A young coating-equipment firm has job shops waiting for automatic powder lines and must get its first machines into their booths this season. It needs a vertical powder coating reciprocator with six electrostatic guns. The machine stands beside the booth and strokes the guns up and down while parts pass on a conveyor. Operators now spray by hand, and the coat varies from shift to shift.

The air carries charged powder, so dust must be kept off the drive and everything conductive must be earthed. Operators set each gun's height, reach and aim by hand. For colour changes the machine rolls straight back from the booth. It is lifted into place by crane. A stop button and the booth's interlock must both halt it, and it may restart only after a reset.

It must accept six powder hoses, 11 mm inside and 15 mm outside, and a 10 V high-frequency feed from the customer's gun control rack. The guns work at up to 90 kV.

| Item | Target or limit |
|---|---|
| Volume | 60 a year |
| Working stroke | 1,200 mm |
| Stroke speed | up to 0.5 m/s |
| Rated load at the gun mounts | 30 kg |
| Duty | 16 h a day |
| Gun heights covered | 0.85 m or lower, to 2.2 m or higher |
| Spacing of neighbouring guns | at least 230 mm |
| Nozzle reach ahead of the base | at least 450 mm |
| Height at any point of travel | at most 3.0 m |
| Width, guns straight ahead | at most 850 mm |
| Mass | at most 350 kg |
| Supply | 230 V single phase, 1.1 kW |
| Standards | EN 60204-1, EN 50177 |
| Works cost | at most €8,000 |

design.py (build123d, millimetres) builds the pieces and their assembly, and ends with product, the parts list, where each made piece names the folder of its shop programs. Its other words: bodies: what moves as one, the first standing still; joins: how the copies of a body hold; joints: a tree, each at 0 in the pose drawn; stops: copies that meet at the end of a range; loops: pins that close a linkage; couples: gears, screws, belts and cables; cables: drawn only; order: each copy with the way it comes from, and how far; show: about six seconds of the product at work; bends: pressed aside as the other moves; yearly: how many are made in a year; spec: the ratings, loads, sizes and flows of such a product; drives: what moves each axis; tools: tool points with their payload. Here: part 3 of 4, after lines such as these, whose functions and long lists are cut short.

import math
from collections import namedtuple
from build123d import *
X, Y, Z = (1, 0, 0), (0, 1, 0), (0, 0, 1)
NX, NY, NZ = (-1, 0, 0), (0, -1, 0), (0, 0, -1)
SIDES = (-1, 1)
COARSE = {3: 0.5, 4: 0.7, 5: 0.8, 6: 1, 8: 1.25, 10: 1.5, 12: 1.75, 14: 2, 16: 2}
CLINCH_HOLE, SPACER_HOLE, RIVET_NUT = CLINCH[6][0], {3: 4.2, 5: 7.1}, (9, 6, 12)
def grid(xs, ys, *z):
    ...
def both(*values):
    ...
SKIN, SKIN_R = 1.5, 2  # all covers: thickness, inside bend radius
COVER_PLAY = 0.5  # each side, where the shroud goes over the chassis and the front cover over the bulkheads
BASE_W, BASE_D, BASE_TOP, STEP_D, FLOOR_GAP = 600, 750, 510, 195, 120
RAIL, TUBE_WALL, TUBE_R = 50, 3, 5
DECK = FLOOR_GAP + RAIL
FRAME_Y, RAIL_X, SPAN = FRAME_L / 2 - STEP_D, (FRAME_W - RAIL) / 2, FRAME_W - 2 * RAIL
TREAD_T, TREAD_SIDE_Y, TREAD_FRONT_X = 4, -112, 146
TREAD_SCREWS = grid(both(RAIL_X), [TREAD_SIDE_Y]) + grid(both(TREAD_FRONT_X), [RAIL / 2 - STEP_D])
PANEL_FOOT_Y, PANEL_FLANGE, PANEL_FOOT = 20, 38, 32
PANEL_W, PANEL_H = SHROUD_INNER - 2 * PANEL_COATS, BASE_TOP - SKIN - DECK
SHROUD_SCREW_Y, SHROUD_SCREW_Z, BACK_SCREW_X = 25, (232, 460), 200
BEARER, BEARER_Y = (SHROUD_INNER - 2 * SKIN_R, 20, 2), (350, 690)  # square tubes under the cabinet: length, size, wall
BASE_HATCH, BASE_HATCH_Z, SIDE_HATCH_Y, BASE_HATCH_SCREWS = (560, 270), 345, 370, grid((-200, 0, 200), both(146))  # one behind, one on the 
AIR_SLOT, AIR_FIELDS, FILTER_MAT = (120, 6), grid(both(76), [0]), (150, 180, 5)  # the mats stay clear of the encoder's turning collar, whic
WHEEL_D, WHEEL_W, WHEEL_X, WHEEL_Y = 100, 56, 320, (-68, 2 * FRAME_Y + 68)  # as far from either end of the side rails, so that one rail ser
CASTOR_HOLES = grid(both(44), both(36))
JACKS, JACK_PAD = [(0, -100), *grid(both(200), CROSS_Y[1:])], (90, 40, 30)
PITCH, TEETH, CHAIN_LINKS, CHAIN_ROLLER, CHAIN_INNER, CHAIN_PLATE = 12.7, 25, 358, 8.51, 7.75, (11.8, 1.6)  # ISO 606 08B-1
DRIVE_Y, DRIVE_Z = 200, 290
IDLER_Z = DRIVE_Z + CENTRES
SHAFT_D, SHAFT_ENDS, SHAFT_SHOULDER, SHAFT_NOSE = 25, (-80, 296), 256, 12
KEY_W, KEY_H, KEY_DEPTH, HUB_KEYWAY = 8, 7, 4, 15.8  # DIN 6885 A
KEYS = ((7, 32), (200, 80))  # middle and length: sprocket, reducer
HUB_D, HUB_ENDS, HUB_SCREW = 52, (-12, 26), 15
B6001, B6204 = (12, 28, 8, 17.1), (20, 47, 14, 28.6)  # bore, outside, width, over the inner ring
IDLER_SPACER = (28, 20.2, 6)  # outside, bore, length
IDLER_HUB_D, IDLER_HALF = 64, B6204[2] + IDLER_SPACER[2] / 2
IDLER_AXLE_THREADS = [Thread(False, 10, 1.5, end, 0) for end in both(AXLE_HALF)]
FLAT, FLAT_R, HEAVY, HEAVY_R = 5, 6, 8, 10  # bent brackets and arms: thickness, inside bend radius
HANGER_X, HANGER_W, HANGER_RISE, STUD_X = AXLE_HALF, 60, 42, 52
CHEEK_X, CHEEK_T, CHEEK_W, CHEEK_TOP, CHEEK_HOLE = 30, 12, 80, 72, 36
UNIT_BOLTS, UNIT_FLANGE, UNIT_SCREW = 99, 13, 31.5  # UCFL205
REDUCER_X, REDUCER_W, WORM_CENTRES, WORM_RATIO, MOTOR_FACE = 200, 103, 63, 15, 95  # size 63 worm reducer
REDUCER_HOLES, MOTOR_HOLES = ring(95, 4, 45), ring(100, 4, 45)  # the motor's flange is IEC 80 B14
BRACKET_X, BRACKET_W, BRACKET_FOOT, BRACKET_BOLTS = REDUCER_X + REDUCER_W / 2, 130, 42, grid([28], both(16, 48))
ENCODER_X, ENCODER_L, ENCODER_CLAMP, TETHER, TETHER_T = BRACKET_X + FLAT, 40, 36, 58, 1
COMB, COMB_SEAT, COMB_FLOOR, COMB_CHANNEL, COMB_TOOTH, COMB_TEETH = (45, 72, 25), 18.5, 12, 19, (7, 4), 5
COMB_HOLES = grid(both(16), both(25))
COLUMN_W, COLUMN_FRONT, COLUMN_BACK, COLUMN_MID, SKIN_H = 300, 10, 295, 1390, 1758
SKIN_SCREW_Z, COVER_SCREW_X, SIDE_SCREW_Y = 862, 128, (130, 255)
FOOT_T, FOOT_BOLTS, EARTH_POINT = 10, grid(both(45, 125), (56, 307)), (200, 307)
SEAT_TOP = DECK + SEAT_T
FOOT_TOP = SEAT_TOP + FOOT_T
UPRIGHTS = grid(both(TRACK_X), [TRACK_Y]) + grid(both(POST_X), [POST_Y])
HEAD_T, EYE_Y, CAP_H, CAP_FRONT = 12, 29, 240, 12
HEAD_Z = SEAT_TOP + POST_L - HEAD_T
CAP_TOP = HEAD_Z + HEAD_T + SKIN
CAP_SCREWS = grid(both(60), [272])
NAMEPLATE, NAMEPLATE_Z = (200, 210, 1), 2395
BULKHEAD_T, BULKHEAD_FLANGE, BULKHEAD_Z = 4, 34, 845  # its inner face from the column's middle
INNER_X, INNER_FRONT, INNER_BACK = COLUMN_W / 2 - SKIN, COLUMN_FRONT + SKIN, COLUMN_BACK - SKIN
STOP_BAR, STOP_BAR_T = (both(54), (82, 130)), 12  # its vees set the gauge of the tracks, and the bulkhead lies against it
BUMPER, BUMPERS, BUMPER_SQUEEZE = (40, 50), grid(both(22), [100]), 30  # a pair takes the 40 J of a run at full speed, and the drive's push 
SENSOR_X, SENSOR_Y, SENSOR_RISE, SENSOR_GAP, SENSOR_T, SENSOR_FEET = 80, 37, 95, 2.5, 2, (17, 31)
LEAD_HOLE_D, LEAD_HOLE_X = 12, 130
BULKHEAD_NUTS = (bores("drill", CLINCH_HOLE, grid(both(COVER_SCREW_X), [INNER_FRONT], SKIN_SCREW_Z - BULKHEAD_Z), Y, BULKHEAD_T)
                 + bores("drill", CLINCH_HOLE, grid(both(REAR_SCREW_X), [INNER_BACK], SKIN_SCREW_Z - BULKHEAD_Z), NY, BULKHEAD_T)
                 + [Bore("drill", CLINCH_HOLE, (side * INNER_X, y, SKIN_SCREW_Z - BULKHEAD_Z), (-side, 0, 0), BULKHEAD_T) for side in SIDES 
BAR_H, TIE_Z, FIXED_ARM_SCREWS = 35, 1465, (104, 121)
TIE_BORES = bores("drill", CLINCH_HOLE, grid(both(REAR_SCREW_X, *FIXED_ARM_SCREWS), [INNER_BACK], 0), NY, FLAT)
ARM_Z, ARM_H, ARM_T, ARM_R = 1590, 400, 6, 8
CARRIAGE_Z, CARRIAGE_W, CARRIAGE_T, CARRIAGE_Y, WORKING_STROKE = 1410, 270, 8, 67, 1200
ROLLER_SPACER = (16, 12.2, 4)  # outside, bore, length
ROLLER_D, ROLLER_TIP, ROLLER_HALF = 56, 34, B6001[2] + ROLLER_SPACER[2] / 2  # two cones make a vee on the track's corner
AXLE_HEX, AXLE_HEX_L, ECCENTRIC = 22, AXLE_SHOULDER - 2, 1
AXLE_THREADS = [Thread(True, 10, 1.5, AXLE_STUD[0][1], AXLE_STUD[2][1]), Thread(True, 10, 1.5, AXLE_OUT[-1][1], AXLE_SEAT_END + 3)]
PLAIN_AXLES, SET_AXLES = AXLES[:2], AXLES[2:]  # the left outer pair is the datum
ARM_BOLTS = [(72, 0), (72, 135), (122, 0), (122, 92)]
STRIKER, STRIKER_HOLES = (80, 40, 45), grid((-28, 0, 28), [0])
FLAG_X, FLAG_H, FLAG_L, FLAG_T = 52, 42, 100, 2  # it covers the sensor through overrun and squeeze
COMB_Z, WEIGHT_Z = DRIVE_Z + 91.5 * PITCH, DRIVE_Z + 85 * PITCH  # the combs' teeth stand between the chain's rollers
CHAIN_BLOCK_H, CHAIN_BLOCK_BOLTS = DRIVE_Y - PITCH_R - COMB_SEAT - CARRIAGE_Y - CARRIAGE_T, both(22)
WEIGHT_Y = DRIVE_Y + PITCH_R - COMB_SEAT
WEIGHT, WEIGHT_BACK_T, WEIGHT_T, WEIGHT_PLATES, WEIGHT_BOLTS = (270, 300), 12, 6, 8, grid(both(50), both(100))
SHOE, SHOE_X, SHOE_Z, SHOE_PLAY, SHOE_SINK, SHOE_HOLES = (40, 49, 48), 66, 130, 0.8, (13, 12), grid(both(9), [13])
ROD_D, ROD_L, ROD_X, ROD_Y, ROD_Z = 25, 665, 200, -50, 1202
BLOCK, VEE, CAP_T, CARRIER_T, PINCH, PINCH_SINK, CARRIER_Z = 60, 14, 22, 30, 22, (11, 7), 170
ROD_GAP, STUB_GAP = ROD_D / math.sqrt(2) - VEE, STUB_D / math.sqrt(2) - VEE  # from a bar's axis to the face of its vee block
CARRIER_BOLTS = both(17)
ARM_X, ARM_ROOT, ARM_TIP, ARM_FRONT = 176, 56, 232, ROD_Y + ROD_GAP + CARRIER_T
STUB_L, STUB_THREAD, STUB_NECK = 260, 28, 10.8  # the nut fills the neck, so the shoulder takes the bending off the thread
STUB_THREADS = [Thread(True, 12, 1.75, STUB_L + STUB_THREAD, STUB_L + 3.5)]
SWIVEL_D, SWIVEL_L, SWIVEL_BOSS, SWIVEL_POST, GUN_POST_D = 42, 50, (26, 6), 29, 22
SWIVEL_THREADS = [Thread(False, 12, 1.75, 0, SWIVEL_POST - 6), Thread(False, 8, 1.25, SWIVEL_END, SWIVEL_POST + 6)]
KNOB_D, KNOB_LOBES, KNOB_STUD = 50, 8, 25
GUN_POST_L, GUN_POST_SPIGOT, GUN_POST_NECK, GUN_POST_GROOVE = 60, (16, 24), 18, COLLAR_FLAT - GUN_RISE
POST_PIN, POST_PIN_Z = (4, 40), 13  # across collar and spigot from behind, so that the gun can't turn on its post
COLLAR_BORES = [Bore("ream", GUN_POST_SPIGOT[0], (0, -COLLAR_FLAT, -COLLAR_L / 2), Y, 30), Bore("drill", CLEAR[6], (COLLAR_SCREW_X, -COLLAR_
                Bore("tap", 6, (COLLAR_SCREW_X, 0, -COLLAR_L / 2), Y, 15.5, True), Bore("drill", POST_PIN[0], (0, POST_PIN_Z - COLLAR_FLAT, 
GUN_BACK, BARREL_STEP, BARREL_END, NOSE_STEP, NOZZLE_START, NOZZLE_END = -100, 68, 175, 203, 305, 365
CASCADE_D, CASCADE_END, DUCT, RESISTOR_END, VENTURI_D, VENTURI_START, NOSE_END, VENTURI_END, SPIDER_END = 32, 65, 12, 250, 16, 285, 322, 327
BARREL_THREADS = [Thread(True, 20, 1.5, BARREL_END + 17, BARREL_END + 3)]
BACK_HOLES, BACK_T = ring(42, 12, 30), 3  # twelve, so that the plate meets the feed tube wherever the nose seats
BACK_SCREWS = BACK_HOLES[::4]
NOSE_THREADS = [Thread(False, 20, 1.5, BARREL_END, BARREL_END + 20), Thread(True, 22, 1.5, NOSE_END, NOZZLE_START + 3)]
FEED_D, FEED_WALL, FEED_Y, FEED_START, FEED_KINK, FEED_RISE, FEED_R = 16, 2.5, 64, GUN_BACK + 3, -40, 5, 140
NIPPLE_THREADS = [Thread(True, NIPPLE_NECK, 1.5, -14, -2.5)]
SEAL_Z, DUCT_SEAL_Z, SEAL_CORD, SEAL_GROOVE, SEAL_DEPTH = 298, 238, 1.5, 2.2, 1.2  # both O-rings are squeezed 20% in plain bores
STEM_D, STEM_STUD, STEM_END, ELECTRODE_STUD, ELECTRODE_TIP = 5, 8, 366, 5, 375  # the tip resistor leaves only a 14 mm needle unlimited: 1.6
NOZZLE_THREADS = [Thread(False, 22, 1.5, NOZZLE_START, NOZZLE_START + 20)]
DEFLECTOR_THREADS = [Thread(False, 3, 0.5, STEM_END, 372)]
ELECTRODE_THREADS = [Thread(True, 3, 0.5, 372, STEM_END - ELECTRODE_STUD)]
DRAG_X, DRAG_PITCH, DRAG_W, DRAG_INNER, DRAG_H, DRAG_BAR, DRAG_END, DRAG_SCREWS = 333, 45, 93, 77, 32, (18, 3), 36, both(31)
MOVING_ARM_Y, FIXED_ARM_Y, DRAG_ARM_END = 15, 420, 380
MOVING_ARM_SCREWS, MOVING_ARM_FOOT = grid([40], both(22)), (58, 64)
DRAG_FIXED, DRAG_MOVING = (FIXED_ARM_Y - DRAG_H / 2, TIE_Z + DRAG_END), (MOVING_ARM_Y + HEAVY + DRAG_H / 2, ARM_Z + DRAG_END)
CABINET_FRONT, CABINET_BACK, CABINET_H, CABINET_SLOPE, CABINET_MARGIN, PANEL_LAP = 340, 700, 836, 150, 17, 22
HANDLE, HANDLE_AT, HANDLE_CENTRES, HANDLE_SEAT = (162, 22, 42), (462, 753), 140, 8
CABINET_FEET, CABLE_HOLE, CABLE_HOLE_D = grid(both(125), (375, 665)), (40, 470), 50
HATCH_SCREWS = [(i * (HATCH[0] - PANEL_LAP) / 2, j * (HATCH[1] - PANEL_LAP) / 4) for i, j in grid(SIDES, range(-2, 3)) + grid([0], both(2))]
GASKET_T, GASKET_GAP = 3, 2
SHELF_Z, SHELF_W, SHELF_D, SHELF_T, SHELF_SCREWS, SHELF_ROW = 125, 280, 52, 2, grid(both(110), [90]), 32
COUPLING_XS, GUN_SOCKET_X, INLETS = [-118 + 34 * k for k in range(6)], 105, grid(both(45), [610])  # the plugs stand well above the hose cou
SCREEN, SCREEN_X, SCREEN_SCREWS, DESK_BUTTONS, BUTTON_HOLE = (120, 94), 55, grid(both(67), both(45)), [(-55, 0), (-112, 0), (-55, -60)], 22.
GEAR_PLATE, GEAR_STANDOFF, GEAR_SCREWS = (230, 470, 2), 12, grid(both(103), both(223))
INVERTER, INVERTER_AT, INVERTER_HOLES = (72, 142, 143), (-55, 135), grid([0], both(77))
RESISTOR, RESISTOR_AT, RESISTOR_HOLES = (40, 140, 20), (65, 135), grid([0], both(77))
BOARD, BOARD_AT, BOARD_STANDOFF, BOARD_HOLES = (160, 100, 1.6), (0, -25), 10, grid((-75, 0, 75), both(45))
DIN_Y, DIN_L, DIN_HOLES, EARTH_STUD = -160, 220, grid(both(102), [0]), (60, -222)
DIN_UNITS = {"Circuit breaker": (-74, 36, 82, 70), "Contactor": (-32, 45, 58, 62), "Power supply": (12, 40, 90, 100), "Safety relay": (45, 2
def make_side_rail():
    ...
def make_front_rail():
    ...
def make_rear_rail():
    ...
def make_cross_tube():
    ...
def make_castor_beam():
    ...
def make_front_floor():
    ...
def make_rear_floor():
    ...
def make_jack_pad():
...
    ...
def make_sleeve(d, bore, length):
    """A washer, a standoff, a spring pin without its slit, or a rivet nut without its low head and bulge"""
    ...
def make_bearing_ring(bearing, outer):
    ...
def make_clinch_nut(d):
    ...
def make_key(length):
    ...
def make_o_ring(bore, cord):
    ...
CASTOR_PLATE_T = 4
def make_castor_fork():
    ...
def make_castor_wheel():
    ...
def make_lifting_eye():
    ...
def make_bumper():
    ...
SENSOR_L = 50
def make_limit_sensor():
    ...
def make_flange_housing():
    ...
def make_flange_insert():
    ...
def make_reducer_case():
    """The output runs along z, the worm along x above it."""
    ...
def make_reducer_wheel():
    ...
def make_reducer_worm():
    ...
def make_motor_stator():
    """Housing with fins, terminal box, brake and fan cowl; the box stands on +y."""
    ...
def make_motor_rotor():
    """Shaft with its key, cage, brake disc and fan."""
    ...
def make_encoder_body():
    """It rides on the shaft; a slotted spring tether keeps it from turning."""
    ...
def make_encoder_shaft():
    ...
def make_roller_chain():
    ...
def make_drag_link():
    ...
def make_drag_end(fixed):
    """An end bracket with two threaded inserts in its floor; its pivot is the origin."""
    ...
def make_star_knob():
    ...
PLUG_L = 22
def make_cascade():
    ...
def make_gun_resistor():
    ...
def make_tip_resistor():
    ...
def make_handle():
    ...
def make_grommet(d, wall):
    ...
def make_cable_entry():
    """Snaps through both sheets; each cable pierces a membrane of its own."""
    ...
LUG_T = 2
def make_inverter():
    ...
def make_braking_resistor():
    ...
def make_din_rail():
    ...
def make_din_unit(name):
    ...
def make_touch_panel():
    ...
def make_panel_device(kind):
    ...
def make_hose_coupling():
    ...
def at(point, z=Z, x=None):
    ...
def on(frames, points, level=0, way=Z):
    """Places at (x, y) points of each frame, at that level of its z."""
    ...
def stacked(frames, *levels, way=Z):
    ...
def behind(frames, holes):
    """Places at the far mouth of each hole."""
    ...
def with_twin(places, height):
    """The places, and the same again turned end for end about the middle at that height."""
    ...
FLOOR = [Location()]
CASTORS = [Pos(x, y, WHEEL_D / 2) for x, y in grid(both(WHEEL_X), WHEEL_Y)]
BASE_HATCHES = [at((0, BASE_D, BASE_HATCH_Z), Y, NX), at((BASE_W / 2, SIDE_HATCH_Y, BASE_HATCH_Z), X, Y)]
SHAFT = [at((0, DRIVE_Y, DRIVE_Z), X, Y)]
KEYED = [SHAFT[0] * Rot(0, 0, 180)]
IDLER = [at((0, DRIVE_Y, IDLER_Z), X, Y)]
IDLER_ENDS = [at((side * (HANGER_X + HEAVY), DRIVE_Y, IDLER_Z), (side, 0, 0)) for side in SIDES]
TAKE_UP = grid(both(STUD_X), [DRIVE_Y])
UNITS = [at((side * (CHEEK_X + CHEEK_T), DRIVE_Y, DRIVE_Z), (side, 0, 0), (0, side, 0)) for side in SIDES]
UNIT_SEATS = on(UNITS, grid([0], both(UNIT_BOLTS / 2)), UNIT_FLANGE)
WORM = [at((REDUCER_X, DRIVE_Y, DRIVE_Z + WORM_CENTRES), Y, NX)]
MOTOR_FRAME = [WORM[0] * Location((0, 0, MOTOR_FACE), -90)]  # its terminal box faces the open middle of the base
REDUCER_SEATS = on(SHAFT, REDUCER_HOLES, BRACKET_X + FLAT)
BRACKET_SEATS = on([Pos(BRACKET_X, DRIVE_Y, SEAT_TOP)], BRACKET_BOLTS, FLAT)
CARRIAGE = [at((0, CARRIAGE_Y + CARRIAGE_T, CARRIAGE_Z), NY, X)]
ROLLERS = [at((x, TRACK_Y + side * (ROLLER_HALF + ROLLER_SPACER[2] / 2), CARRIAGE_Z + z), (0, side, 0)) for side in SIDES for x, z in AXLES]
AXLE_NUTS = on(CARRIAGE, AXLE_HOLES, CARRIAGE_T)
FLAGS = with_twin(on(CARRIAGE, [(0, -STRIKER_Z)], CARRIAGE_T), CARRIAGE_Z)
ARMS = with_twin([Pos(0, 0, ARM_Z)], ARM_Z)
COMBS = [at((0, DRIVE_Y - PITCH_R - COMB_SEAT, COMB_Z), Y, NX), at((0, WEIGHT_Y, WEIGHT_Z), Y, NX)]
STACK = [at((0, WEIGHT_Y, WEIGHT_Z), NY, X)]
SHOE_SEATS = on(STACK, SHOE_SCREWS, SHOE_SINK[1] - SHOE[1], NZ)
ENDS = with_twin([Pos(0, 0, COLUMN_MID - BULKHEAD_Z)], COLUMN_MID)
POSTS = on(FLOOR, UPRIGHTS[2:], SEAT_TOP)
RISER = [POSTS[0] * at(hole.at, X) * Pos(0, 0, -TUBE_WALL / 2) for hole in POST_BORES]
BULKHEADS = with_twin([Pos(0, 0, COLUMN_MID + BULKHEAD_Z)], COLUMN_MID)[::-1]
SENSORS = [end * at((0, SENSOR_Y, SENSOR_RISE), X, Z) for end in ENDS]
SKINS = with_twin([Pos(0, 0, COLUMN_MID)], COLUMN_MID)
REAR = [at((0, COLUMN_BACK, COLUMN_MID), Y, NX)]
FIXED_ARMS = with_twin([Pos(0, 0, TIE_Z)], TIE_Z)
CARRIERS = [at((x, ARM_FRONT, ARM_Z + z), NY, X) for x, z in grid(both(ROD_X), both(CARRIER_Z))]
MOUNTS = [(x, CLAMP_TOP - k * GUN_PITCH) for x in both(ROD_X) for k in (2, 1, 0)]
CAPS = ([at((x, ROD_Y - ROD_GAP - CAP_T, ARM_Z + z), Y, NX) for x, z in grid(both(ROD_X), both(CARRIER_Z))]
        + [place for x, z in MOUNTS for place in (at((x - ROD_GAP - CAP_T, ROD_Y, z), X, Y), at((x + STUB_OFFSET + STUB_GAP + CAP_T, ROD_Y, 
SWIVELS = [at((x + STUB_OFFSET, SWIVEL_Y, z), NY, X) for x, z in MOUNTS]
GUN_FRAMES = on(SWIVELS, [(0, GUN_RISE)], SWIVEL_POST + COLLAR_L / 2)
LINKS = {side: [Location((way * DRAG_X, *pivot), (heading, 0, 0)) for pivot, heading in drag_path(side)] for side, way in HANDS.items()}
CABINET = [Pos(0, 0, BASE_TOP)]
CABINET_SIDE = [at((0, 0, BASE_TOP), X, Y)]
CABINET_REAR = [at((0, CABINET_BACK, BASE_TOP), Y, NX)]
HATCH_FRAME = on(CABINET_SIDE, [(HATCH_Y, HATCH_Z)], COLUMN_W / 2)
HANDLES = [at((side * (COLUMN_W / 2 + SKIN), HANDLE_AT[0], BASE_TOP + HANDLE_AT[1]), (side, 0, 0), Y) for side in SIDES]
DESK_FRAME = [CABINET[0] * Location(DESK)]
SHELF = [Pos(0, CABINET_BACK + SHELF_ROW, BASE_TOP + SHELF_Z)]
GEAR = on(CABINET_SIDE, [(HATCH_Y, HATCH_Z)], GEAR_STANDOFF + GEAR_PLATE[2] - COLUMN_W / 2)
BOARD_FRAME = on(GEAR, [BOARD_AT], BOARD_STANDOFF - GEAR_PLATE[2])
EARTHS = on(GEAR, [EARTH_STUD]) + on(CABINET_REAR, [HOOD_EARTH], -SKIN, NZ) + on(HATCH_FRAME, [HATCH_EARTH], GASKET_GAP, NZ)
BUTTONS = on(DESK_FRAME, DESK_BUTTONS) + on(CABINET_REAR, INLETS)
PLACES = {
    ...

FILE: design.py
    "Castor bolt": on(CASTORS, CASTOR_HOLES, FLOOR_GAP - WHEEL_D / 2 - CASTOR_PLATE_T, NZ),
    "Jack screw": on(FLOOR, JACKS, 10, NZ),
    "Jack nut": on(FLOOR, JACKS, FLOOR_GAP - JACK_PAD[2], NZ),
    "Rivet nut": on(FLOOR, TREAD_SCREWS + grid(both(RAIL_X), [PANEL_FOOT_Y]), DECK, NZ) + [at((x, BASE_D - SKIN, DECK - RAIL / 2), NY) for x in both(BACK_SCREW_X)],
    "Tread plate": stacked(FLOOR, DECK),
    "Tread screw": on(FLOOR, TREAD_SCREWS, DECK + TREAD_T),
    "Base front": [at((0, 0, DECK), Y, NX)],
    "Base front screw": on(FLOOR, grid(both(RAIL_X), [PANEL_FOOT_Y]), DECK + SKIN),
    "Base front nut": [at((side * (PANEL_W / 2 - SKIN), SHROUD_SCREW_Y, z), (-side, 0, 0)) for side in SIDES for z in SHROUD_SCREW_Z],
    "Base shroud": FLOOR,
    "Base back": [at((0, BASE_D, 0), NY, X)],
    "Base back nut": on(BASE_HATCHES[:1], BASE_HATCH_SCREWS, -SKIN, NZ),
    "Base hatch": BASE_HATCHES,
    "Filter mat": on(BASE_HATCHES, AIR_FIELDS, 0, NZ),
    "Base hatch screw": on(BASE_HATCHES, BASE_HATCH_SCREWS, SKIN),
    "Shroud bearer": on(FLOOR, grid([0], BEARER_Y), BASE_TOP - SKIN - BEARER[1] / 2),
    "Shroud nut": on(CABINET, CABINET_FEET, -SKIN, NZ) + on(BASE_HATCHES[1:], BASE_HATCH_SCREWS, -SKIN, NZ),
    "Shroud screw": [at((side * BASE_W / 2, SHROUD_SCREW_Y, z), (side, 0, 0)) for side in SIDES for z in SHROUD_SCREW_Z] + [at((x, BASE_D, DECK - RAIL / 2), Y) for x in both(BACK_SCREW_X)],
    # Column
    "Foot plate": stacked(FLOOR, SEAT_TOP),
    "Foot bolt": on(FLOOR, FOOT_BOLTS, FOOT_TOP),
    "Track": [Location((*p, SEAT_TOP), (0, 0, 45)) for p in UPRIGHTS[:2]],
    "Rear post": POSTS,
    "Stop bar": ENDS,
    "Bulkhead": BULKHEADS,
    "Bulkhead nut": behind(BULKHEADS, BULKHEAD_NUTS),
    "Head plate": stacked(FLOOR, HEAD_Z),
    "Rear tie": stacked(FLOOR, TIE_Z),
    "Tie nut": behind(stacked(FLOOR, TIE_Z), TIE_BORES),
    "Bearing cheek": stacked(SHAFT, -CHEEK_X - CHEEK_T, CHEEK_X),
    "Bumper": on(ENDS, BUMPERS, STOP_BAR_T),
    "Sensor bracket": on(ENDS, [(SENSOR_X, SENSOR_Y)]),
    "Sensor bracket screw": on(ENDS, [(SENSOR_X + x, SENSOR_Y) for x in SENSOR_FEET], SENSOR_T),
    "Limit sensor": stacked(SENSORS, FLAG_X + SENSOR_GAP),
    "Sensor nut": stacked(SENSORS, SENSOR_X + SENSOR_T) + stacked(SENSORS, SENSOR_X, way=NZ),
    "Lead grommet": on(ENDS, [(LEAD_HOLE_X, SENSOR_Y)], -BULKHEAD_T / 2),
    "Post grommet": RISER,
    "Front cover": SKINS[:1],
    "Side panel": SKINS,
    "Rear panel": REAR,
    "Slot flap": [at((side * (INNER_X + play), CARRIAGE_Y - ARM_T / 2, COLUMN_MID), (0, 0, side * way), (side, 0, 0)) for way, play in zip(SIDES, (COVER_PLAY, 0)) for side in SIDES],
    "Cover screw": [at((x, COLUMN_FRONT, COLUMN_MID + z), NY) for x, z in grid(both(COVER_SCREW_X), both(SKIN_SCREW_Z))],
    "Side panel screw": [skin * at((COLUMN_W / 2, y, z), X) for skin in SKINS for y, z in grid(SIDE_SCREW_Y, both(SKIN_SCREW_Z))],
    "Rear panel screw": on(REAR, REAR_SCREWS, SKIN),
    "Cap wall": [at((0, y, CAP_TOP), NY, X) for y in (CAP_FRONT + SKIN, COLUMN_BACK)],
    "Cap top": stacked(FLOOR, CAP_TOP),
    "Cap top screw": on(FLOOR, CAP_SCREWS, CAP_TOP),
    "Nameplate": [at((0, CAP_FRONT, NAMEPLATE_Z), NY, X)],
    "Lifting eye": on(FLOOR, [(0, EYE_Y)], CAP_TOP),
    # Drive
    "Drive shaft": KEYED,
    "Drive sprocket": KEYED,
    "Sprocket key": [KEYED[0] * at((SHAFT_D / 2 - KEY_DEPTH, 0, KEYS[0][0]), X, Z)],
    "Reducer key": [KEYED[0] * at((SHAFT_D / 2 - KEY_DEPTH, 0, KEYS[1][0]), X, Z)],
    "Sprocket set screw": [KEYED[0] * at((SHAFT_D / 2 - KEY_DEPTH + KEY_H + 10, 0, HUB_SCREW), X)],
    "Flange bearing housing": UNITS,
    "Flange bearing inner ring": UNITS,
    "Bearing set screw": [unit * at((0, SHAFT_D / 2 + 6, UNIT_SCREW), Y) for unit in UNITS],
    "Bearing washer": UNIT_SEATS,
    "Bearing bolt": stacked(UNIT_SEATS, 2.5),
    "Reducer case": stacked(SHAFT, REDUCER_X),
    "Reducer wheel": stacked(KEYED, REDUCER_X),
    "Reducer worm": WORM,
    "Motor stator": MOTOR_FRAME,
    "Motor rotor": stacked(WORM, MOTOR_FACE),
    "Motor bolt": on(WORM, MOTOR_HOLES, MOTOR_FACE - 10, NZ),
    "Reducer bracket": [Pos(BRACKET_X, DRIVE_Y, SEAT_TOP)],
    "Reducer washer": REDUCER_SEATS,
    "Reducer bolt": stacked(REDUCER_SEATS, 1.6),
    "Bracket washer": BRACKET_SEATS,
    "Bracket bolt": stacked(BRACKET_SEATS, 2),
    "Encoder body": stacked(SHAFT, ENCODER_X),
    "Encoder shaft": stacked(SHAFT, ENCODER_X),
    "Encoder screw": on(SHAFT, [(-TETHER, 0)], ENCODER_X + TETHER_T),
    "Encoder set screw": [Pos(ENCODER_X + ENCODER_CLAMP, DRIVE_Y, DRIVE_Z + SHAFT_NOSE / 2 + 8)],
    "Idler sprocket": IDLER,
    "Idler bearing outer ring": stacked(IDLER, -IDLER_HALF, IDLER_SPACER[2] / 2),
    "Idler bearing inner ring": stacked(IDLER, -IDLER_HALF, IDLER_SPACER[2] / 2),
    "Idler axle": IDLER,
    "Idler spacer": stacked(IDLER, -HANGER_X, -IDLER_SPACER[2] / 2, IDLER_HALF),
    "Idler hanger": [Location((0, DRIVE_Y, IDLER_Z), (0, 0, turn)) for turn in (180, 0)],
    "Idler bolt": IDLER_ENDS,
    "Tension stud": on(FLOOR, TAKE_UP, HEAD_Z + HEAD_T - 1),
    "Tension nut": on(FLOOR, TAKE_UP, HEAD_Z, NZ) + on(FLOOR, TAKE_UP, IDLER_Z + HANGER_RISE + HEAVY) + on(FLOOR, TAKE_UP, IDLER_Z + HANGER_RISE, NZ),
    "Roller chain": SHAFT,
    # Carriage and counterweight
    "Carriage plate": CARRIAGE,
    "Roller axle": on(CARRIAGE, PLAIN_AXLES, 0, NZ),
    "Eccentric axle": on(CARRIAGE, SET_AXLES, 0, NZ),
    "Guide roller": ROLLERS,
    "Roller bearing outer ring": stacked(ROLLERS, -ROLLER_HALF, ROLLER_SPACER[2] / 2),
    "Roller bearing inner ring": stacked(ROLLERS, -ROLLER_HALF, ROLLER_SPACER[2] / 2),
    "Roller spacer": stacked(ROLLERS, -ROLLER_SPACER[2] / 2) + stacked(ROLLERS[6:], -ROLLER_HALF - ROLLER_SPACER[2]) + stacked(ROLLERS[6:], ROLLER_HALF),
    "Axle washer": AXLE_NUTS,
    "Axle nut": stacked(AXLE_NUTS, 2) + stacked(ROLLERS[6:], ROLLER_HALF + ROLLER_SPACER[2]),
    "Carriage arm": ARMS[:1],
    "Left carriage arm": ARMS[:1],
    "Arm screw": on(CARRIAGE, [(side * x, z) for side in SIDES for x, z in ARM_BOLTS], CARRIAGE_T + ARM_T),
    "Striker": stacked(FLAGS, -CARRIAGE_T, way=NZ),
    "Sensor flag": FLAGS,
    "Striker screw": on(FLAGS, STRIKER_HOLES, FLAG_T),
    "Chain block": stacked(COMBS[:1], -CHAIN_BLOCK_H),
    "Chain block screw": [at((0, CARRIAGE_Y, COMB_Z + z), NY) for z in CHAIN_BLOCK_BOLTS],
    "Chain comb": COMBS,
    "Chain keeper": stacked(COMBS, COMB[2]),
    "Keeper screw": on(COMBS, COMB_HOLES, COMB[2] + FLAT),
    "Weight carrier": STACK,
    "Weight plate": stacked(STACK, *(WEIGHT_BACK_T + k * WEIGHT_T for k in range(WEIGHT_PLATES))),
    "Weight bolt": on(STACK, WEIGHT_BOLTS, WEIGHT_BACK_T + WEIGHT_PLATES * WEIGHT_T),
    "Weight shoe": with_twin([at((SHOE_X, WEIGHT_Y, WEIGHT_Z + z), X, NZ) for z in both(SHOE_Z)], WEIGHT_Z),
    "Shoe washer": SHOE_SEATS,
    "Shoe screw": stacked(SHOE_SEATS, 1.6),
    # Rods and clamps
    "Rod carrier": CARRIERS,
    "Carrier screw": on(CARRIERS, grid([0], CARRIER_BOLTS), -ARM_T, NZ),
    "Gun rod": on(FLOOR, grid(both(ROD_X), [ROD_Y]), ROD_Z),
    "Cross clamp": [at((x + ROD_GAP, ROD_Y, z), X, Y) for x, z in MOUNTS],
    "Clamp cap": CAPS,
    "Pinch screw": on(CAPS[:4] + CAPS[4::2], grid(both(PINCH), [0]), PINCH_SINK[1], NZ),
    "Stub pinch screw": on(CAPS[5::2], grid(both(PINCH), [0]), PINCH_SINK[1], NZ),
    "Stub arm": stacked(SWIVELS, -STUB_L - STUB_NECK),
    "Stub nut": stacked(SWIVELS, 0, way=NZ),
    "Swivel head": SWIVELS,
    "Star knob": stacked(SWIVELS, SWIVEL_POST + GUN_POST_NECK / 2 + KNOB_STUD),
    # Guns
    "Gun post": [gun * at(COLLAR_BORES[0].at, Y, X) for gun in GUN_FRAMES],
    "Post pin": [gun * at(COLLAR_BORES[3].at) for gun in GUN_FRAMES],
    "Gun collar": GUN_FRAMES,
    "Collar screw": [gun * at(COLLAR_BORES[1].at, NY) for gun in GUN_FRAMES],
    "Gun barrel": GUN_FRAMES,
    "Cascade": GUN_FRAMES,
    "Gun resistor": GUN_FRAMES,
    "Tip resistor": GUN_FRAMES,
    "Gun nose": GUN_FRAMES,
    "Powder inlet": GUN_FRAMES,
    "Feed tube": GUN_FRAMES,
    "Hose nipple": on(GUN_FRAMES, [(0, FEED_Y)], GUN_BACK),
    "Gun back plate": stacked(GUN_FRAMES, GUN_BACK - BACK_T),
    "Back plate screw": on(GUN_FRAMES, BACK_SCREWS, GUN_BACK - BACK_T, NZ),
    "Plug nut": stacked(GUN_FRAMES, GUN_BACK - BACK_T, way=NZ),
    "Nipple nut": on(GUN_FRAMES, [(0, FEED_Y)], GUN_BACK - BACK_T, NZ),
    "Venturi sleeve": GUN_FRAMES,
    "Duct seal": stacked(GUN_FRAMES, DUCT_SEAL_Z),
    "Venturi seal": stacked(GUN_FRAMES, SEAL_Z),
    "Electrode support": GUN_FRAMES,
    "Electrode": GUN_FRAMES,
    "Nozzle": GUN_FRAMES,
    "Deflector": GUN_FRAMES,
    # Drag chains
    "Moving chain arm": ARMS,
    "Moving arm screw": [arm * at((ARM_X + ARM_T + HEAVY, *p), X) for arm in ARMS for p in MOVING_ARM_SCREWS],
    "Fixed chain arm": FIXED_ARMS,
    "Fixed arm screw": [arm * at((x, COLUMN_BACK + HEAVY, 0), Y) for arm in FIXED_ARMS for x in FIXED_ARM_SCREWS],
    "Drag chain fixed end": [Location((x, *DRAG_FIXED), (90, 0, 0)) for x in both(DRAG_X)],
    "Drag chain moving end": [Location((x, *DRAG_MOVING), (270, 0, 0)) for x in both(DRAG_X)],
    "Drag chain screw": [at((x + dx, y, z), way) for y, z, way in ((FIXED_ARM_Y + HEAVY, TIE_Z, Y), (MOVING_ARM_Y, ARM_Z, NY)) for x in both(DRAG_X) for dx in DRAG_SCREWS],
    "Drag chain link": LINKS["left"] + LINKS["right"],
    # Control cabinet
    "Cabinet front": CABINET,
    "Cabinet hood": CABINET,
    "Cabinet side": stacked(CABINET_SIDE, -COLUMN_W / 2),
    "Hatch frame": stacked(CABINET_SIDE, INNER_X),
    "Hatch nut": on(HATCH_FRAME, HATCH_SCREWS, -SKIN, NZ),
    "Cabinet screw": on(CABINET, CABINET_FEET, SKIN),
    "Lower cabinet panel": stacked(CABINET_SIDE, -COLUMN_W / 2 - SKIN),
    "Upper cabinet panel": stacked(CABINET_SIDE, -COLUMN_W / 2 - SKIN, COLUMN_W / 2),
    "Handle": HANDLES,
    "Handle nut": on(HANDLES, grid(both(HANDLE_CENTRES / 2), [0]), -SKIN, NZ),
    "Handle screw": on(HANDLES, grid(both(HANDLE_CENTRES / 2), [0]), HANDLE_SEAT),
    "Cabinet hatch": stacked(HATCH_FRAME, GASKET_GAP),
    "Hatch gasket": HATCH_FRAME,
    "Hood nut": on(CABINET_REAR, SHELF_SCREWS, -SKIN, NZ),
    "Hatch screw": on(HATCH_FRAME, HATCH_SCREWS, GASKET_GAP + SKIN),
    "Cable entry": on(CABINET, [CABLE_HOLE]),
    "Plate standoff": on(GEAR, GEAR_SCREWS, -GEAR_STANDOFF - GEAR_PLATE[2]),
    "Mounting plate": stacked(GEAR, -GEAR_PLATE[2]),
    "Mounting plate screw": on(GEAR, GEAR_SCREWS),
    "Inverter": on(GEAR, [INVERTER_AT]),
    "Braking resistor": on(GEAR, [RESISTOR_AT]),
    "DIN rail": on(GEAR, [(0, DIN_Y)]),
    "Switchgear nut": on(GEAR, GEAR_NUTS, -GEAR_PLATE[2], NZ),
    "Switchgear screw": on(GEAR, GEAR_NUTS[:4], LUG_T) + on(GEAR, GEAR_NUTS[4:], 1),
    "Circuit breaker": on(GEAR, [(DIN_UNITS["Circuit breaker"][0], DIN_Y)]),
    "Contactor": on(GEAR, [(DIN_UNITS["Contactor"][0], DIN_Y)]),
    "Power supply": on(GEAR, [(DIN_UNITS["Power supply"][0], DIN_Y)]),
    "Safety relay": on(GEAR, [(DIN_UNITS["Safety relay"][0], DIN_Y)]),
    "Terminal strip": on(GEAR, [(DIN_UNITS["Terminal strip"][0], DIN_Y)]),
    "Board standoff": on(BOARD_FRAME, BOARD_HOLES, -BOARD_STANDOFF),
    "Stroke board": BOARD_FRAME,
    "Board screw": on(BOARD_FRAME, BOARD_HOLES, BOARD[2]),
    "Earth stud": stacked(EARTHS[:1], -GEAR_PLATE[2]) + stacked(EARTHS[1:], -SKIN),
    "Earth nut": EARTHS,
    "Earth screw": on(FLOOR, [EARTH_POINT], SEAT_TOP),
    "Touch panel": on(DESK_FRAME, [(SCREEN_X, 0)]),
    "Touch panel screw": on(DESK_FRAME, [(SCREEN_X + x, y) for x, y in SCREEN_SCREWS], -SKIN, NZ),
    "Emergency stop button": BUTTONS[:1],
    "Main switch": BUTTONS[1:2],
    "Reset button": BUTTONS[2:3],
    "Mains inlet": BUTTONS[3:4],
    "Signal socket": BUTTONS[4:] + on(SHELF, [(GUN_SOCKET_X, 0)]),
    "Device nut": stacked(BUTTONS, -SKIN, way=NZ) + on(SHELF, [(GUN_SOCKET_X, 0)], -SHELF_T, NZ),
    "Hose shelf": [Pos(0, CABINET_BACK, BASE_TOP)],
    "Shelf screw": on(CABINET_REAR, SHELF_SCREWS, SHELF_T),
    "Hose coupling": on(SHELF, grid(COUPLING_XS, [0])),
    "Hose coupling nut": on(SHELF, grid(COUPLING_XS, [0]), -SHELF_T, NZ),
}


def placed(name, piece):
    return [place * piece for place in PLACES[name]]


if __name__ == "__main__":
    assembly = Compound(children=[
        *placed("Side rail", make_side_rail()),  # Side rail
        *placed("Front rail", make_front_rail()),  # Front rail
        *placed("Rear rail", make_rear_rail()),  # Rear rail
        *placed("Cross tube", make_cross_tube()),  # Cross tube
        *placed("Castor beam", make_castor_beam()),  # Castor beam
        *placed("Front floor", make_front_floor()),  # Front floor
        *placed("Rear floor", make_rear_floor()),  # Rear floor
        *placed("Jack pad", make_jack_pad()),  # Jack pad
        *placed("Column seat", make_column_seat()),  # Column seat
        *placed("Castor fork", make_castor_fork()),  # Castor fork
        *placed("Castor wheel", make_castor_wheel()),  # Castor wheel
        *placed("Castor bolt", make_hex_bolt(8, 16)),  # Castor bolt
        *placed("Jack screw", make_hex_bolt(16, 100)),  # Jack screw
        *placed("Jack nut", make_nut(16, 8)),  # Jack nut
        *placed("Rivet nut", make_sleeve(*RIVET_NUT)),  # Rivet nut
        *placed("Tread plate", make_tread_plate()),  # Tread plate
        *placed("Tread screw", make_cap_screw(6, 16)),  # Tread screw
        *placed("Base front", make_base_front()),  # Base front
        *placed("Base front screw", make_cap_screw(6, 12)),  # Base front screw
        *placed("Base front nut", make_clinch_nut(6)),  # Base front nut
        *placed("Base shroud", make_base_shroud()),  # Base shroud
        *placed("Base back", make_base_back()),  # Base back
        *placed("Base back nut", make_clinch_nut(6)),  # Base back nut
        *placed("Base hatch", make_base_hatch()),  # Base hatch
        *placed("Filter mat", make_filter_mat()),  # Filter mat
        *placed("Base hatch screw", make_button_screw(8)),  # Base hatch screw
        *placed("Shroud bearer", make_shroud_bearer()),  # Shroud bearer
        *placed("Shroud nut", make_clinch_nut(6)),  # Shroud nut
        *placed("Shroud screw", make_cap_screw(6, 12)),  # Shroud screw
        *placed("Foot plate", make_foot_plate()),  # Foot plate
        *placed("Foot bolt", make_hex_bolt(12, 25)),  # Foot bolt
        *placed("Track", make_column_tube()),  # Track
        *placed("Rear post", make_column_tube()),  # Rear post
        *placed("Stop bar", make_stop_bar()),  # Stop bar
        *placed("Bulkhead", make_bulkhead()),  # Bulkhead
        *placed("Bulkhead nut", make_clinch_nut(6)),  # Bulkhead nut
        *placed("Head plate", make_head_plate()),  # Head plate
        *placed("Rear tie", make_rear_tie()),  # Rear tie
        *placed("Tie nut", make_clinch_nut(6)),  # Tie nut
        *placed("Bearing cheek", make_bearing_cheek()),  # Bearing cheek
        *placed("Bumper", make_bumper()),  # Bumper
        *placed("Sensor bracket", make_sensor_bracket()),  # Sensor bracket
        *placed("Sensor bracket screw", make_cap_screw(4, 8)),  # Sensor bracket screw
        *placed("Limit sensor", make_limit_sensor()),  # Limit sensor
        *placed("Sensor nut", make_nut(12, 6)),  # Sensor nut
        *placed("Lead grommet", make_grommet(LEAD_HOLE_D, BULKHEAD_T)),  # Lead grommet
        *placed("Post grommet", make_grommet(LEAD_HOLE_D, TUBE_WALL)),  # Post grommet
        *placed("Front cover", make_front_cover()),  # Front cover
        *placed("Side panel", make_side_panel()),  # Side panel
        *placed("Rear panel", make_rear_panel()),  # Rear panel
        *placed("Slot flap", make_slot_flap()),  # Slot flap
        *placed("Cover screw", make_cap_screw(6, 12)),  # Cover screw
        *placed("Side panel screw", make_cap_screw(6, 12)),  # Side panel screw
        *placed("Rear panel screw", make_button_screw(12)),  # Rear panel screw
        *placed("Cap wall", make_cap_wall()),  # Cap wall
        *placed("Cap top", make_cap_top()),  # Cap top
        *placed("Cap top screw", make_button_screw(12)),  # Cap top screw
        *placed("Nameplate", make_nameplate()),  # Nameplate
        *placed("Lifting eye", make_lifting_eye()),  # Lifting eye
        *placed("Drive shaft", make_drive_shaft()),  # Drive shaft
        *placed("Drive sprocket", make_drive_sprocket()),  # Drive sprocket
        *placed("Sprocket key", make_key(KEYS[0][1])),  # Sprocket key
        *placed("Reducer key", make_key(KEYS[1][1])),  # Reducer key
        *placed("Sprocket set screw", make_set_screw(6, 10)),  # Sprocket set screw
        *placed("Flange bearing housing", make_flange_housing()),  # Flange bearing housing
        *placed("Flange bearing inner ring", make_flange_insert()),  # Flange bearing inner ring
        *placed("Bearing set screw", make_set_screw(6, 6)),  # Bearing set screw
        *placed("Bearing washer", make_sleeve(28, 15, 2.5)),  # Bearing washer
        *placed("Bearing bolt", make_hex_bolt(14, 30)),  # Bearing bolt
        *placed("Reducer case", make_reducer_case()),  # Reducer case
        *placed("Reducer wheel", make_reducer_wheel()),  # Reducer wheel
        *placed("Reducer worm", make_reducer_worm()),  # Reducer worm
        *placed("Motor stator", make_motor_stator()),  # Motor stator
        *placed("Motor rotor", make_motor_rotor()),  # Motor rotor
        *placed("Motor bolt", make_hex_bolt(6, 20)),  # Motor bolt
        *placed("Reducer bracket", make_reducer_bracket()),  # Reducer bracket
        *placed("Reducer washer", make_sleeve(16, 8.4, 1.6)),  # Reducer washer
        *placed("Reducer bolt", make_cap_screw(8, 20)),  # Reducer bolt
        *placed("Bracket washer", make_sleeve(20, 10.5, 2)),  # Bracket washer
        *placed("Bracket bolt", make_hex_bolt(10, 20)),  # Bracket bolt
        *placed("Encoder body", make_encoder_body()),  # Encoder body
        *placed("Encoder shaft", make_encoder_shaft()),  # Encoder shaft
        *placed("Encoder screw", make_cap_screw(4, 8)),  # Encoder screw
        *placed("Encoder set screw", make_set_screw(4, 8)),  # Encoder set screw
        *placed("Idler sprocket", make_idler_sprocket()),  # Idler sprocket
        *placed("Idler bearing outer ring", make_bearing_ring(B6204, True)),  # Idler bearing outer ring
        *placed("Idler bearing inner ring", make_bearing_ring(B6204, False)),  # Idler bearing inner ring
        *placed("Idler axle", make_idler_axle()),  # Idler axle
        *placed("Idler spacer", make_idler_spacer()),  # Idler spacer
        *placed("Idler hanger", make_idler_hanger()),  # Idler hanger
        *placed("Idler bolt", make_hex_bolt(10, 25)),  # Idler bolt
        *placed("Tension stud", make_stud(10, -100, 0)),  # Tension stud
        *placed("Tension nut", make_nut(10, 8.4)),  # Tension nut
        *placed("Roller chain", make_roller_chain()),  # Roller chain
        *placed("Carriage plate", make_carriage_plate()),  # Carriage plate
        *placed("Roller axle", make_roller_axle()),  # Roller axle
        *placed("Eccentric axle", make_eccentric_axle()),  # Eccentric axle
        *placed("Guide roller", make_guide_roller()),  # Guide roller
        *placed("Roller bearing outer ring", make_bearing_ring(B6001, True)),  # Roller bearing outer ring
        *placed("Roller bearing inner ring", make_bearing_ring(B6001, False)),  # Roller bearing inner ring
        *placed("Roller spacer", make_roller_spacer()),  # Roller spacer
        *placed("Axle washer", make_sleeve(20, 10.5, 2)),  # Axle washer
        *placed("Axle nut", make_nut(10, 8.4, 3)),  # Axle nut
        *placed("Carriage arm", make_carriage_arm()),  # Carriage arm
        *placed("Left carriage arm", make_left_carriage_arm()),  # Left carriage arm
        *placed("Arm screw", make_cap_screw(8, 16)),  # Arm screw
        *placed("Striker", make_striker()),  # Striker
        *placed("Sensor flag", make_sensor_flag()),  # Sensor flag
        *placed("Striker screw", make_cap_screw(8, 25)),  # Striker screw
        *placed("Chain block", make_chain_block()),  # Chain block
        *placed("Chain block screw", make_cap_screw(8, 20)),  # Chain block screw
        *placed("Chain comb", make_chain_comb()),  # Chain comb
        *placed("Chain keeper", make_chain_keeper()),  # Chain keeper
        *placed("Keeper screw", make_cap_screw(6, 40)),  # Keeper screw
        *placed("Weight carrier", make_weight_carrier()),  # Weight carrier
        *placed("Weight plate", make_weight_plate()),  # Weight plate
        *placed("Weight bolt", make_hex_bolt(10, 60)),  # Weight bolt
        *placed("Weight shoe", make_weight_shoe()),  # Weight shoe
        *placed("Shoe washer", make_sleeve(12, 6.4, 1.6)),  # Shoe washer
        *placed("Shoe screw", make_cap_screw(6, 50)),  # Shoe screw
        *placed("Rod carrier", make_rod_carrier()),  # Rod carrier
        *placed("Carrier screw", make_cap_screw(8, 20)),  # Carrier screw
        *placed("Gun rod", make_gun_rod()),  # Gun rod
        *placed("Cross clamp", make_cross_clamp()),  # Cross clamp
        *placed("Clamp cap", make_clamp_cap()),  # Clamp cap
        *placed("Pinch screw", make_cap_screw(6, 35)),  # Pinch screw
        *placed("Stub pinch screw", make_cap_screw(6, 30)),  # Stub pinch screw
        *placed("Stub arm", make_stub_arm()),  # Stub arm
        *placed("Stub nut", make_nut(12, 10.8)),  # Stub nut
        *placed("Swivel head", make_swivel_head()),  # Swivel head
        *placed("Star knob", make_star_knob()),  # Star knob
        *placed("Gun post", make_gun_post()),  # Gun post
        *placed("Post pin", make_sleeve(POST_PIN[0], 2.4, POST_PIN[1])),  # Post pin
        *placed("Gun collar", make_gun_collar()),  # Gun collar
        *placed("Collar screw", make_cap_screw(6, 30)),  # Collar screw
        *placed("Gun barrel", make_gun_barrel()),  # Gun barrel
        *placed("Cascade", make_cascade()),  # Cascade

        *placed("Gun resistor", make_gun_resistor()),  # Gun resistor
        *placed("Tip resistor", make_tip_resistor()),  # Tip resistor
        *placed("Gun nose", make_gun_nose()),  # Gun nose
        *placed("Powder inlet", make_powder_inlet()),  # Powder inlet
        *placed("Feed tube", make_feed_tube()),  # Feed tube
        *placed("Hose nipple", make_hose_nipple()),  # Hose nipple
        *placed("Gun back plate", make_gun_back_plate()),  # Gun back plate
        *placed("Back plate screw", make_cap_screw(4, 12)),  # Back plate screw
        *placed("Plug nut", make_nut(12, 6)),  # Plug nut
        *placed("Nipple nut", make_nut(14, 7)),  # Nipple nut
        *placed("Venturi sleeve", make_venturi_sleeve()),  # Venturi sleeve
        *placed("Duct seal", make_o_ring(9.5, SEAL_CORD)),  # Duct seal
        *placed("Venturi seal", make_o_ring(13.5, SEAL_CORD)),  # Venturi seal
        *placed("Electrode support", make_electrode_support()),  # Electrode support
        *placed("Electrode", make_electrode()),  # Electrode
        *placed("Nozzle", make_nozzle()),  # Nozzle
        *placed("Deflector", make_deflector()),  # Deflector
        *placed("Moving chain arm", make_moving_chain_arm()),  # Moving chain arm
        *placed("Moving arm screw", make_cap_screw(5, 16)),  # Moving arm screw
        *placed("Fixed chain arm", make_fixed_chain_arm()),  # Fixed chain arm
        *placed("Fixed arm screw", make_cap_screw(6, 18)),  # Fixed arm screw
        *placed("Drag chain fixed end", make_drag_end(True)),  # Drag chain fixed end
        *placed("Drag chain moving end", make_drag_end(False)),  # Drag chain moving end
        *placed("Drag chain screw", make_button_screw(16)),  # Drag chain screw
        *placed("Drag chain link", make_drag_link()),  # Drag chain link
        *placed("Cabinet front", make_cabinet_front()),  # Cabinet front
        *placed("Cabinet hood", make_cabinet_hood()),  # Cabinet hood
        *placed("Cabinet side", make_cabinet_side()),  # Cabinet side
        *placed("Hatch frame", make_hatch_frame()),  # Hatch frame
        *placed("Hatch nut", make_clinch_nut(6)),  # Hatch nut
        *placed("Cabinet screw", make_cap_screw(6, 12)),  # Cabinet screw
        *placed("Lower cabinet panel", make_lower_cabinet_panel()),  # Lower cabinet panel
        *placed("Upper cabinet panel", make_upper_cabinet_panel()),  # Upper cabinet panel
        *placed("Handle", make_handle()),  # Handle
        *placed("Handle nut", make_clinch_nut(6)),  # Handle nut
        *placed("Handle screw", make_cap_screw(6, 16)),  # Handle screw
        *placed("Cabinet hatch", make_cabinet_hatch()),  # Cabinet hatch
        *placed("Hatch gasket", make_hatch_gasket()),  # Hatch gasket
        *placed("Hood nut", make_clinch_nut(6)),  # Hood nut
        *placed("Hatch screw", make_button_screw(12)),  # Hatch screw
        *placed("Cable entry", make_cable_entry()),  # Cable entry
        *placed("Plate standoff", make_sleeve(SPACER_HOLE[5], 5, 12)),  # Plate standoff
        *placed("Mounting plate", make_mounting_plate()),  # Mounting plate
        *placed("Mounting plate screw", make_cap_screw(5, 10)),  # Mounting plate screw
        *placed("Inverter", make_inverter()),  # Inverter
        *placed("Braking resistor", make_braking_resistor()),  # Braking resistor
        *placed("DIN rail", make_din_rail()),  # DIN rail
        *placed("Switchgear nut", make_clinch_nut(4)),  # Switchgear nut
        *placed("Switchgear screw", make_cap_screw(4, 8)),  # Switchgear screw
        *placed("Circuit breaker", make_din_unit("Circuit breaker")),  # Circuit breaker
        *placed("Contactor", make_din_unit("Contactor")),  # Contactor
        *placed("Power supply", make_din_unit("Power supply")),  # Power supply
        *placed("Safety relay", make_din_unit("Safety relay")),  # Safety relay
        *placed("Terminal strip", make_din_unit("Terminal strip")),  # Terminal strip
        *placed("Board standoff", make_sleeve(SPACER_HOLE[3], 3, 10)),  # Board standoff
        *placed("Stroke board", make_stroke_board()),  # Stroke board
        *placed("Board screw", make_cap_screw(3, 8)),  # Board screw
        *placed("Earth stud", make_stud(6, 0, 16)),  # Earth stud
        *placed("Earth nut", make_nut(6, 5.2)),  # Earth nut
        *placed("Earth screw", make_button_screw(8)),  # Earth screw
        *placed("Touch panel", make_touch_panel()),  # Touch panel
        *placed("Touch panel screw", make_cap_screw(4, 8)),  # Touch panel screw
        *placed("Emergency stop button", make_panel_device("stop")),  # Emergency stop button
        *placed("Main switch", make_panel_device("switch")),  # Main switch
        *placed("Reset button", make_panel_device("push")),  # Reset button
        *placed("Mains inlet", make_panel_device("socket")),  # Mains inlet
        *placed("Signal socket", make_panel_device("socket")),  # Signal socket
        *placed("Device nut", make_nut(22, 5)),  # Device nut
        *placed("Hose shelf", make_hose_shelf()),  # Hose shelf
        *placed("Shelf screw", make_button_screw(8)),  # Shelf screw
        *placed("Hose coupling", make_hose_coupling()),  # Hose coupling
        *placed("Hose coupling nut", make_nut(16, 8)),  # Hose coupling nut
    ])

# ---------------------------------------------------------------- Made and bought pieces
S235, DC01, C45, FREE, INOX, AL, POM = "mild steel S235", "steel DC01", "steel C45", "free-cutting steel 11SMnPb30", "stainless steel 304", "aluminium 6061-T6", "acetal (POM)"
GREY, BLACK, FRAME, ZINC, WHITE, MATT = "#4c4c4f paint", "#1b1a1b paint", "#2a2a2c paint", "zinc steel", "#e8e1d8 plastic", "aluminium"
CASTOR = "fixed twin-wheel castor 100, 250 kg"
FLANGE_UNIT = "flanged ball bearing unit UCFL205"
REDUCER = "worm reducer size 63, 15:1, hollow shaft 25, IEC 80 B14 input"
MOTOR = "three-phase motor IEC 80 B14, 230 V 0.75 kW 1400 rpm 5.1 N m, IP55, with 24 V spring brake 10 N m and its varistor"
ENCODER = "incremental encoder 58 mm, hollow shaft 12 with spring tether, 635 pulses, 24 V"


def screwed(male, d, start, end, pitch=None):
    return {"male": male, "d": d, "pitch": pitch or COARSE[d], "from": start, "to": end}


def tapped(d, points, start, end):
    return [screwed(False, d, (*p, start), (*p, end)) for p in points]


def made(folder, material, finish, threads=()):
    cut = [screwed(t.male, t.d, (0, 0, t.start), (0, 0, t.end), t.pitch) for t in threads]
    return {"folder": folder, "material": material, "finish": finish} | ({"threads": cut} if cut else {})


def bought(name, material, finish, grams, threads=()):
    return {"bought": name, "material": material, "finish": finish, "grams": grams} | ({"threads": threads} if threads else {})


DEVICE_THREAD = [screwed(True, 22, (0, 0, 0), (0, 0, -14), 1.5)]
PIECES = {
    "Side rail": made("side_rail", S235, BLACK),
    "Front rail": made("front_rail", S235, BLACK),
    "Rear rail": made("rear_rail", S235, BLACK),
    "Cross tube": made("cross_tube", S235, BLACK),
    "Castor beam": made("castor_beam", S235, BLACK),
    "Front floor": made("front_floor", DC01, BLACK),
    "Rear floor": made("rear_floor", DC01, BLACK),
    "Jack pad": made("jack_pad", S235, BLACK),
    "Column seat": made("column_seat", S235, BLACK),
    "Castor fork": bought(CASTOR, "steel", "zinc steel", 600),
    "Castor wheel": bought(CASTOR, "cast iron", "#8f9092 paint", 1300),
    "Castor bolt": {"bought": "ISO4017 M8x16"},
    "Jack screw": {"bought": "ISO4017 M16x100"},
    "Jack nut": {"bought": "ISO4035 M16"},
    "Rivet nut": bought("flush blind rivet nut M6", "steel", "zinc steel", 3, tapped(6, [(0, 0)], 0, RIVET_NUT[2])),
    "Tread plate": made("tread_plate", S235, BLACK),
    "Tread screw": {"bought": "ISO4762 M6x16", "finish": ZINC},
    "Base front": made("base_front", DC01, GREY),
    "Base front screw": {"bought": "ISO4762 M6x12"},
    "Base front nut": {"bought": "CLINCH M6"},
    "Base shroud": made("base_shroud", DC01, GREY),
    "Base back": made("base_back", DC01, GREY),
    "Base back nut": {"bought": "CLINCH M6"},
    "Base hatch": made("base_hatch", DC01, GREY),
    "Filter mat": made("filter_mat", "felt", "#d8d8d2 felt"),
    "Base hatch screw": {"bought": "ISO7380 M6x8"},
    "Shroud bearer": made("shroud_bearer", S235, GREY),
    "Shroud nut": {"bought": "CLINCH M6"},
    "Shroud screw": {"bought": "ISO4762 M6x12", "finish": ZINC},
    "Foot plate": made("foot_plate", S235, FRAME),
    "Foot bolt": {"bought": "ISO4017 M12x25"},
    "Track": made("column_tube", S235, "steel"),
    "Rear post": made("column_tube", S235, FRAME),
    "Stop bar": made("stop_bar", S235, FRAME),
    "Bulkhead": made("bulkhead", S235, FRAME),
    "Bulkhead nut": {"bought": "CLINCH M6"},
    "Head plate": made("head_plate", S235, FRAME),
    "Rear tie": made("rear_tie", S235, FRAME),
    "Tie nut": {"bought": "CLINCH M6"},
    "Bearing cheek": made("bearing_cheek", S235, FRAME),
    "Bumper": bought("dense cellular polyurethane buffer 40 x 50 with M8 stud, 60 J at 30 mm", "TPU", "#d9b25a rubber", 65, [screwed(True, 8, (0, 0, 0), (0, 0, -10))]),
    "Sensor bracket": made("sensor_bracket", DC01, ZINC),
    "Sensor bracket screw": {"bought": "ISO4762 M4x8"},
    "Limit sensor": bought("inductive proximity sensor M12, 4 mm, PNP NC, 24 V", "brass", "chrome", 30, [screwed(True, 12, (0, 0, 2), (0, 0, SENSOR_L - 8), 1)]),
    "Sensor nut": {"bought": "ISO4035 M12x1"},
    "Lead grommet": bought("open grommet for a 12 hole", "rubber EPDM", "black rubber", 1),
    "Post grommet": bought("open grommet for a 12 hole in a 3 wall", "rubber EPDM", "black rubber", 1),
    "Front cover": made("front_cover", DC01, "#f5b01a paint"),
    "Side panel": made("side_panel", DC01, GREY),
    "Rear panel": made("rear_panel", DC01, GREY),
    "Slot flap": made("slot_flap", "rubber CR", "black rubber"),
    "Cover screw": {"bought": "ISO4762 M6x12", "finish": ZINC},
    "Side panel screw": {"bought": "ISO4762 M6x12", "finish": ZINC},
    "Rear panel screw": {"bought": "ISO7380 M6x12"},
    "Cap wall": made("cap_wall", DC01, GREY),
    "Cap top": made("cap_top", DC01, GREY),
    "Cap top screw": {"bought": "ISO7380 M6x12"},
    "Nameplate": made("nameplate", "aluminium 5052-H32", "#dededb paint"),
    "Lifting eye": bought("collar eye bolt M12, 400 kg", "steel", "zinc steel", 130, [screwed(True, 12, (0, 0, 0), (0, 0, -18))]),
    "Drive shaft": made("drive_shaft", C45, "steel"),
    "Drive sprocket": made("drive_sprocket", C45, "blackened steel"),
    "Sprocket key": bought("parallel key DIN 6885 A 8 x 7 x 32", "steel", "steel", 13),
    "Reducer key": bought("parallel key DIN 6885 A 8 x 7 x 80", "steel", "steel", 34),
    "Sprocket set screw": {"bought": "ISO4026 M6x10"},
    "Flange bearing housing": bought(FLANGE_UNIT, "cast iron", "#2f5d46 paint", 420),
    "Flange bearing inner ring": bought(FLANGE_UNIT, "steel", "steel", 190, [screwed(False, 6, (0, SHAFT_D / 2, UNIT_SCREW), (0, 17, UNIT_SCREW))]),
    "Bearing set screw": {"bought": "ISO4026 M6x6"},
    "Bearing washer": {"bought": "ISO7089 M14"},
    "Bearing bolt": {"bought": "ISO4017 M14x30"},
    "Reducer case": bought(REDUCER, "aluminium", "#8fa3b5 paint", 3300, tapped(8, REDUCER_HOLES, REDUCER_W / 2, REDUCER_W / 2 - 18)),
    "Reducer wheel": bought(REDUCER, "bronze", "brass", 2100),
    "Reducer worm": bought(REDUCER, "steel", "steel", 800),
    "Motor stator": bought(MOTOR, "aluminium", "#35607f paint", 10000, tapped(6, MOTOR_HOLES, 0, 13)),
    "Motor rotor": bought(MOTOR, "steel", "steel", 3800),
    "Motor bolt": {"bought": "ISO4017 M6x20"},
    "Reducer bracket": made("reducer_bracket", S235, ZINC),
    "Reducer washer": {"bought": "ISO7089 M8"},
    "Reducer bolt": {"bought": "ISO4762 M8x20"},
    "Bracket washer": {"bought": "ISO7089 M10"},
    "Bracket bolt": {"bought": "ISO4017 M10x20"},
    "Encoder body": bought(ENCODER, "aluminium", "black paint", 250),
    "Encoder shaft": bought(ENCODER, "steel", "steel", 60, [screwed(False, 4, (0, SHAFT_NOSE / 2, ENCODER_CLAMP), (0, 13, ENCODER_CLAMP))]),
    "Encoder screw": {"bought": "ISO4762 M4x8"},
    "Encoder set screw": {"bought": "ISO4026 M4x8"},
    "Idler sprocket": made("idler_sprocket", C45, "blackened steel"),
    "Idler bearing outer ring": {"bought": "BEARING 6204"},
    "Idler bearing inner ring": {"bought": "BEARING 6204"},
    "Idler axle": made("idler_axle", C45, "blackened steel", IDLER_AXLE_THREADS),
    "Idler spacer": made("idler_spacer", FREE, "blackened steel"),
    "Idler hanger": made("idler_hanger", S235, ZINC),
    "Idler bolt": {"bought": "ISO4017 M10x25"},
    "Tension stud": {"bought": "ROD M10x100"},
    "Tension nut": {"bought": "ISO4032 M10"},
    "Roller chain": bought(f"roller chain 08B-1, 12.7 mm pitch, {CHAIN_LINKS} links", "steel", "blackened steel", 3100),
    "Carriage plate": made("carriage_plate", S235, ZINC),
    "Roller axle": made("roller_axle", C45, "blackened steel", AXLE_THREADS),
    "Eccentric axle": made("eccentric_axle", C45, "blackened steel") | {"threads": [screwed(True, t.d, (0, y, t.start), (0, y, t.end)) for t, y in zip(AXLE_THREADS, (-ECCENTRIC, 0))]},
    "Guide roller": made("guide_roller", POM, WHITE),
    "Roller bearing outer ring": {"bought": "BEARING 6001"},
    "Roller bearing inner ring": {"bought": "BEARING 6001"},
    "Roller spacer": made("roller_spacer", FREE, "blackened steel"),
    "Axle washer": {"bought": "ISO7089 M10"},
    "Axle nut": {"bought": "ISO7040 M10"},
    "Carriage arm": made("carriage_arm", S235, BLACK),
    "Left carriage arm": made("left_carriage_arm", S235, BLACK),
    "Arm screw": {"bought": "ISO4762 M8x16"},
    "Striker": made("striker", AL, "aluminium"),
    "Sensor flag": made("sensor_flag", DC01, ZINC),
    "Striker screw": {"bought": "ISO4762 M8x25"},
    "Chain block": made("chain_block", AL, "aluminium"),
    "Chain block screw": {"bought": "ISO4762 M8x20"},
    "Chain comb": made("chain_comb", C45, "blackened steel"),
    "Chain keeper": made("chain_keeper", S235, ZINC),
    "Keeper screw": {"bought": "ISO4762 M6x40"},
    "Weight carrier": made("weight_carrier", S235, BLACK),
    "Weight plate": made("weight_plate", S235, "blackened steel"),
    "Weight bolt": {"bought": "ISO4017 M10x60"},
    "Weight shoe": made("weight_shoe", POM, WHITE),
    "Shoe washer": {"bought": "ISO7089 M6"},
    "Shoe screw": {"bought": "ISO4762 M6x50"},
    "Rod carrier": made("rod_carrier", AL, MATT),
    "Carrier screw": {"bought": "ISO4762 M8x20"},
    "Gun rod": made("gun_rod", INOX, "chrome"),
    "Cross clamp": made("cross_clamp", AL, MATT),
    "Clamp cap": made("clamp_cap", AL, MATT),
    "Pinch screw": {"bought": "ISO4762 M6x35"},
    "Stub pinch screw": {"bought": "ISO4762 M6x30"},
    "Stub arm": made("stub_arm", AL, "aluminium", STUB_THREADS),
    "Stub nut": {"bought": "ISO4032 M12"},
    "Swivel head": made("swivel_head", AL, "aluminium", SWIVEL_THREADS),
    "Star knob": bought("star knob screw 50 with steel stud M8 x 25", "steel", "black plastic", 40, [screwed(True, 8, (0, 0, 0), (0, 0, -KNOB_STUD))]),
    "Gun post": made("gun_post", FREE, "blackened steel"),
    "Post pin": bought("spring pin ISO 8752 4 x 40", "spring steel", "blackened steel", 2.5),
    "Gun collar": made("gun_collar", POM, "#ecdcb4 plastic"),
    "Collar screw": {"bought": "ISO4762 M6x30"},
    "Gun barrel": made("gun_barrel", POM, "#e6bb2e plastic", BARREL_THREADS),
    "Cascade": bought("potted high-voltage cascade 10 V to 90 kV with M12 plug", "epoxy", "black plastic", 230,
                      [screwed(True, 12, (0, 0, GUN_BACK), (0, 0, GUN_BACK - PLUG_L), 1), *tapped(4, [(0, 0)], CASCADE_END, CASCADE_END - 10)]),
    "Gun resistor": bought("potted high-voltage resistor 150 Mohm with M4 stud and M3 socket", "epoxy", "#7a2f25 plastic", 35, [screwed(True, 4, (0, 0, CASCADE_END), (0, 0, CASCADE_END - 8)), *tapped(3, [(0, 0)], RESISTOR_END, RESISTOR_END - 10)]),
    "Tip resistor": bought("high-voltage rod resistor 20 Mohm in a PTFE sheath, with M3 stud and socket", "PTFE", WHITE, 6,
                           [screwed(True, 3, (0, 0, RESISTOR_END), (0, 0, RESISTOR_END - STEM_STUD)), *tapped(3, [(0, 0)], STEM_END, STEM_END - ELECTRODE_STUD - 1)]),
    "Gun nose": made("gun_nose", "phenolic laminate", "#54402a plastic", NOSE_THREADS),
    "Powder inlet": made("powder_inlet", "PA12", "#1f3a55 plastic"),
    "Feed tube": made("feed_tube", "PA6", "#54402a plastic"),
    "Hose nipple": made("hose_nipple", "stainless steel 303", "chrome", NIPPLE_THREADS),
    "Gun back plate": made("gun_back_plate", S235, "blackened steel"),
    "Back plate screw": {"bought": "ISO4762 M4x12"},
    "Plug nut": {"bought": "ISO4035 M12x1"},
    "Nipple nut": {"bought": "ISO4035 M14x1.5"},
    "Venturi sleeve": made("venturi_sleeve", "PTFE", WHITE),
    "Duct seal": {"bought": "ORING 9.5x1.5"},
    "Venturi seal": {"bought": "ORING 13.5x1.5"},
    "Electrode support": made("electrode_support", "PTFE", "#30303a plastic"),
    "Electrode": made("electrode", INOX, "steel", ELECTRODE_THREADS),
    "Nozzle": made("nozzle", POM, WHITE, NOZZLE_THREADS),
    "Deflector": made("deflector", POM, WHITE, DEFLECTOR_THREADS),
    "Moving chain arm": made("moving_chain_arm", S235, BLACK),
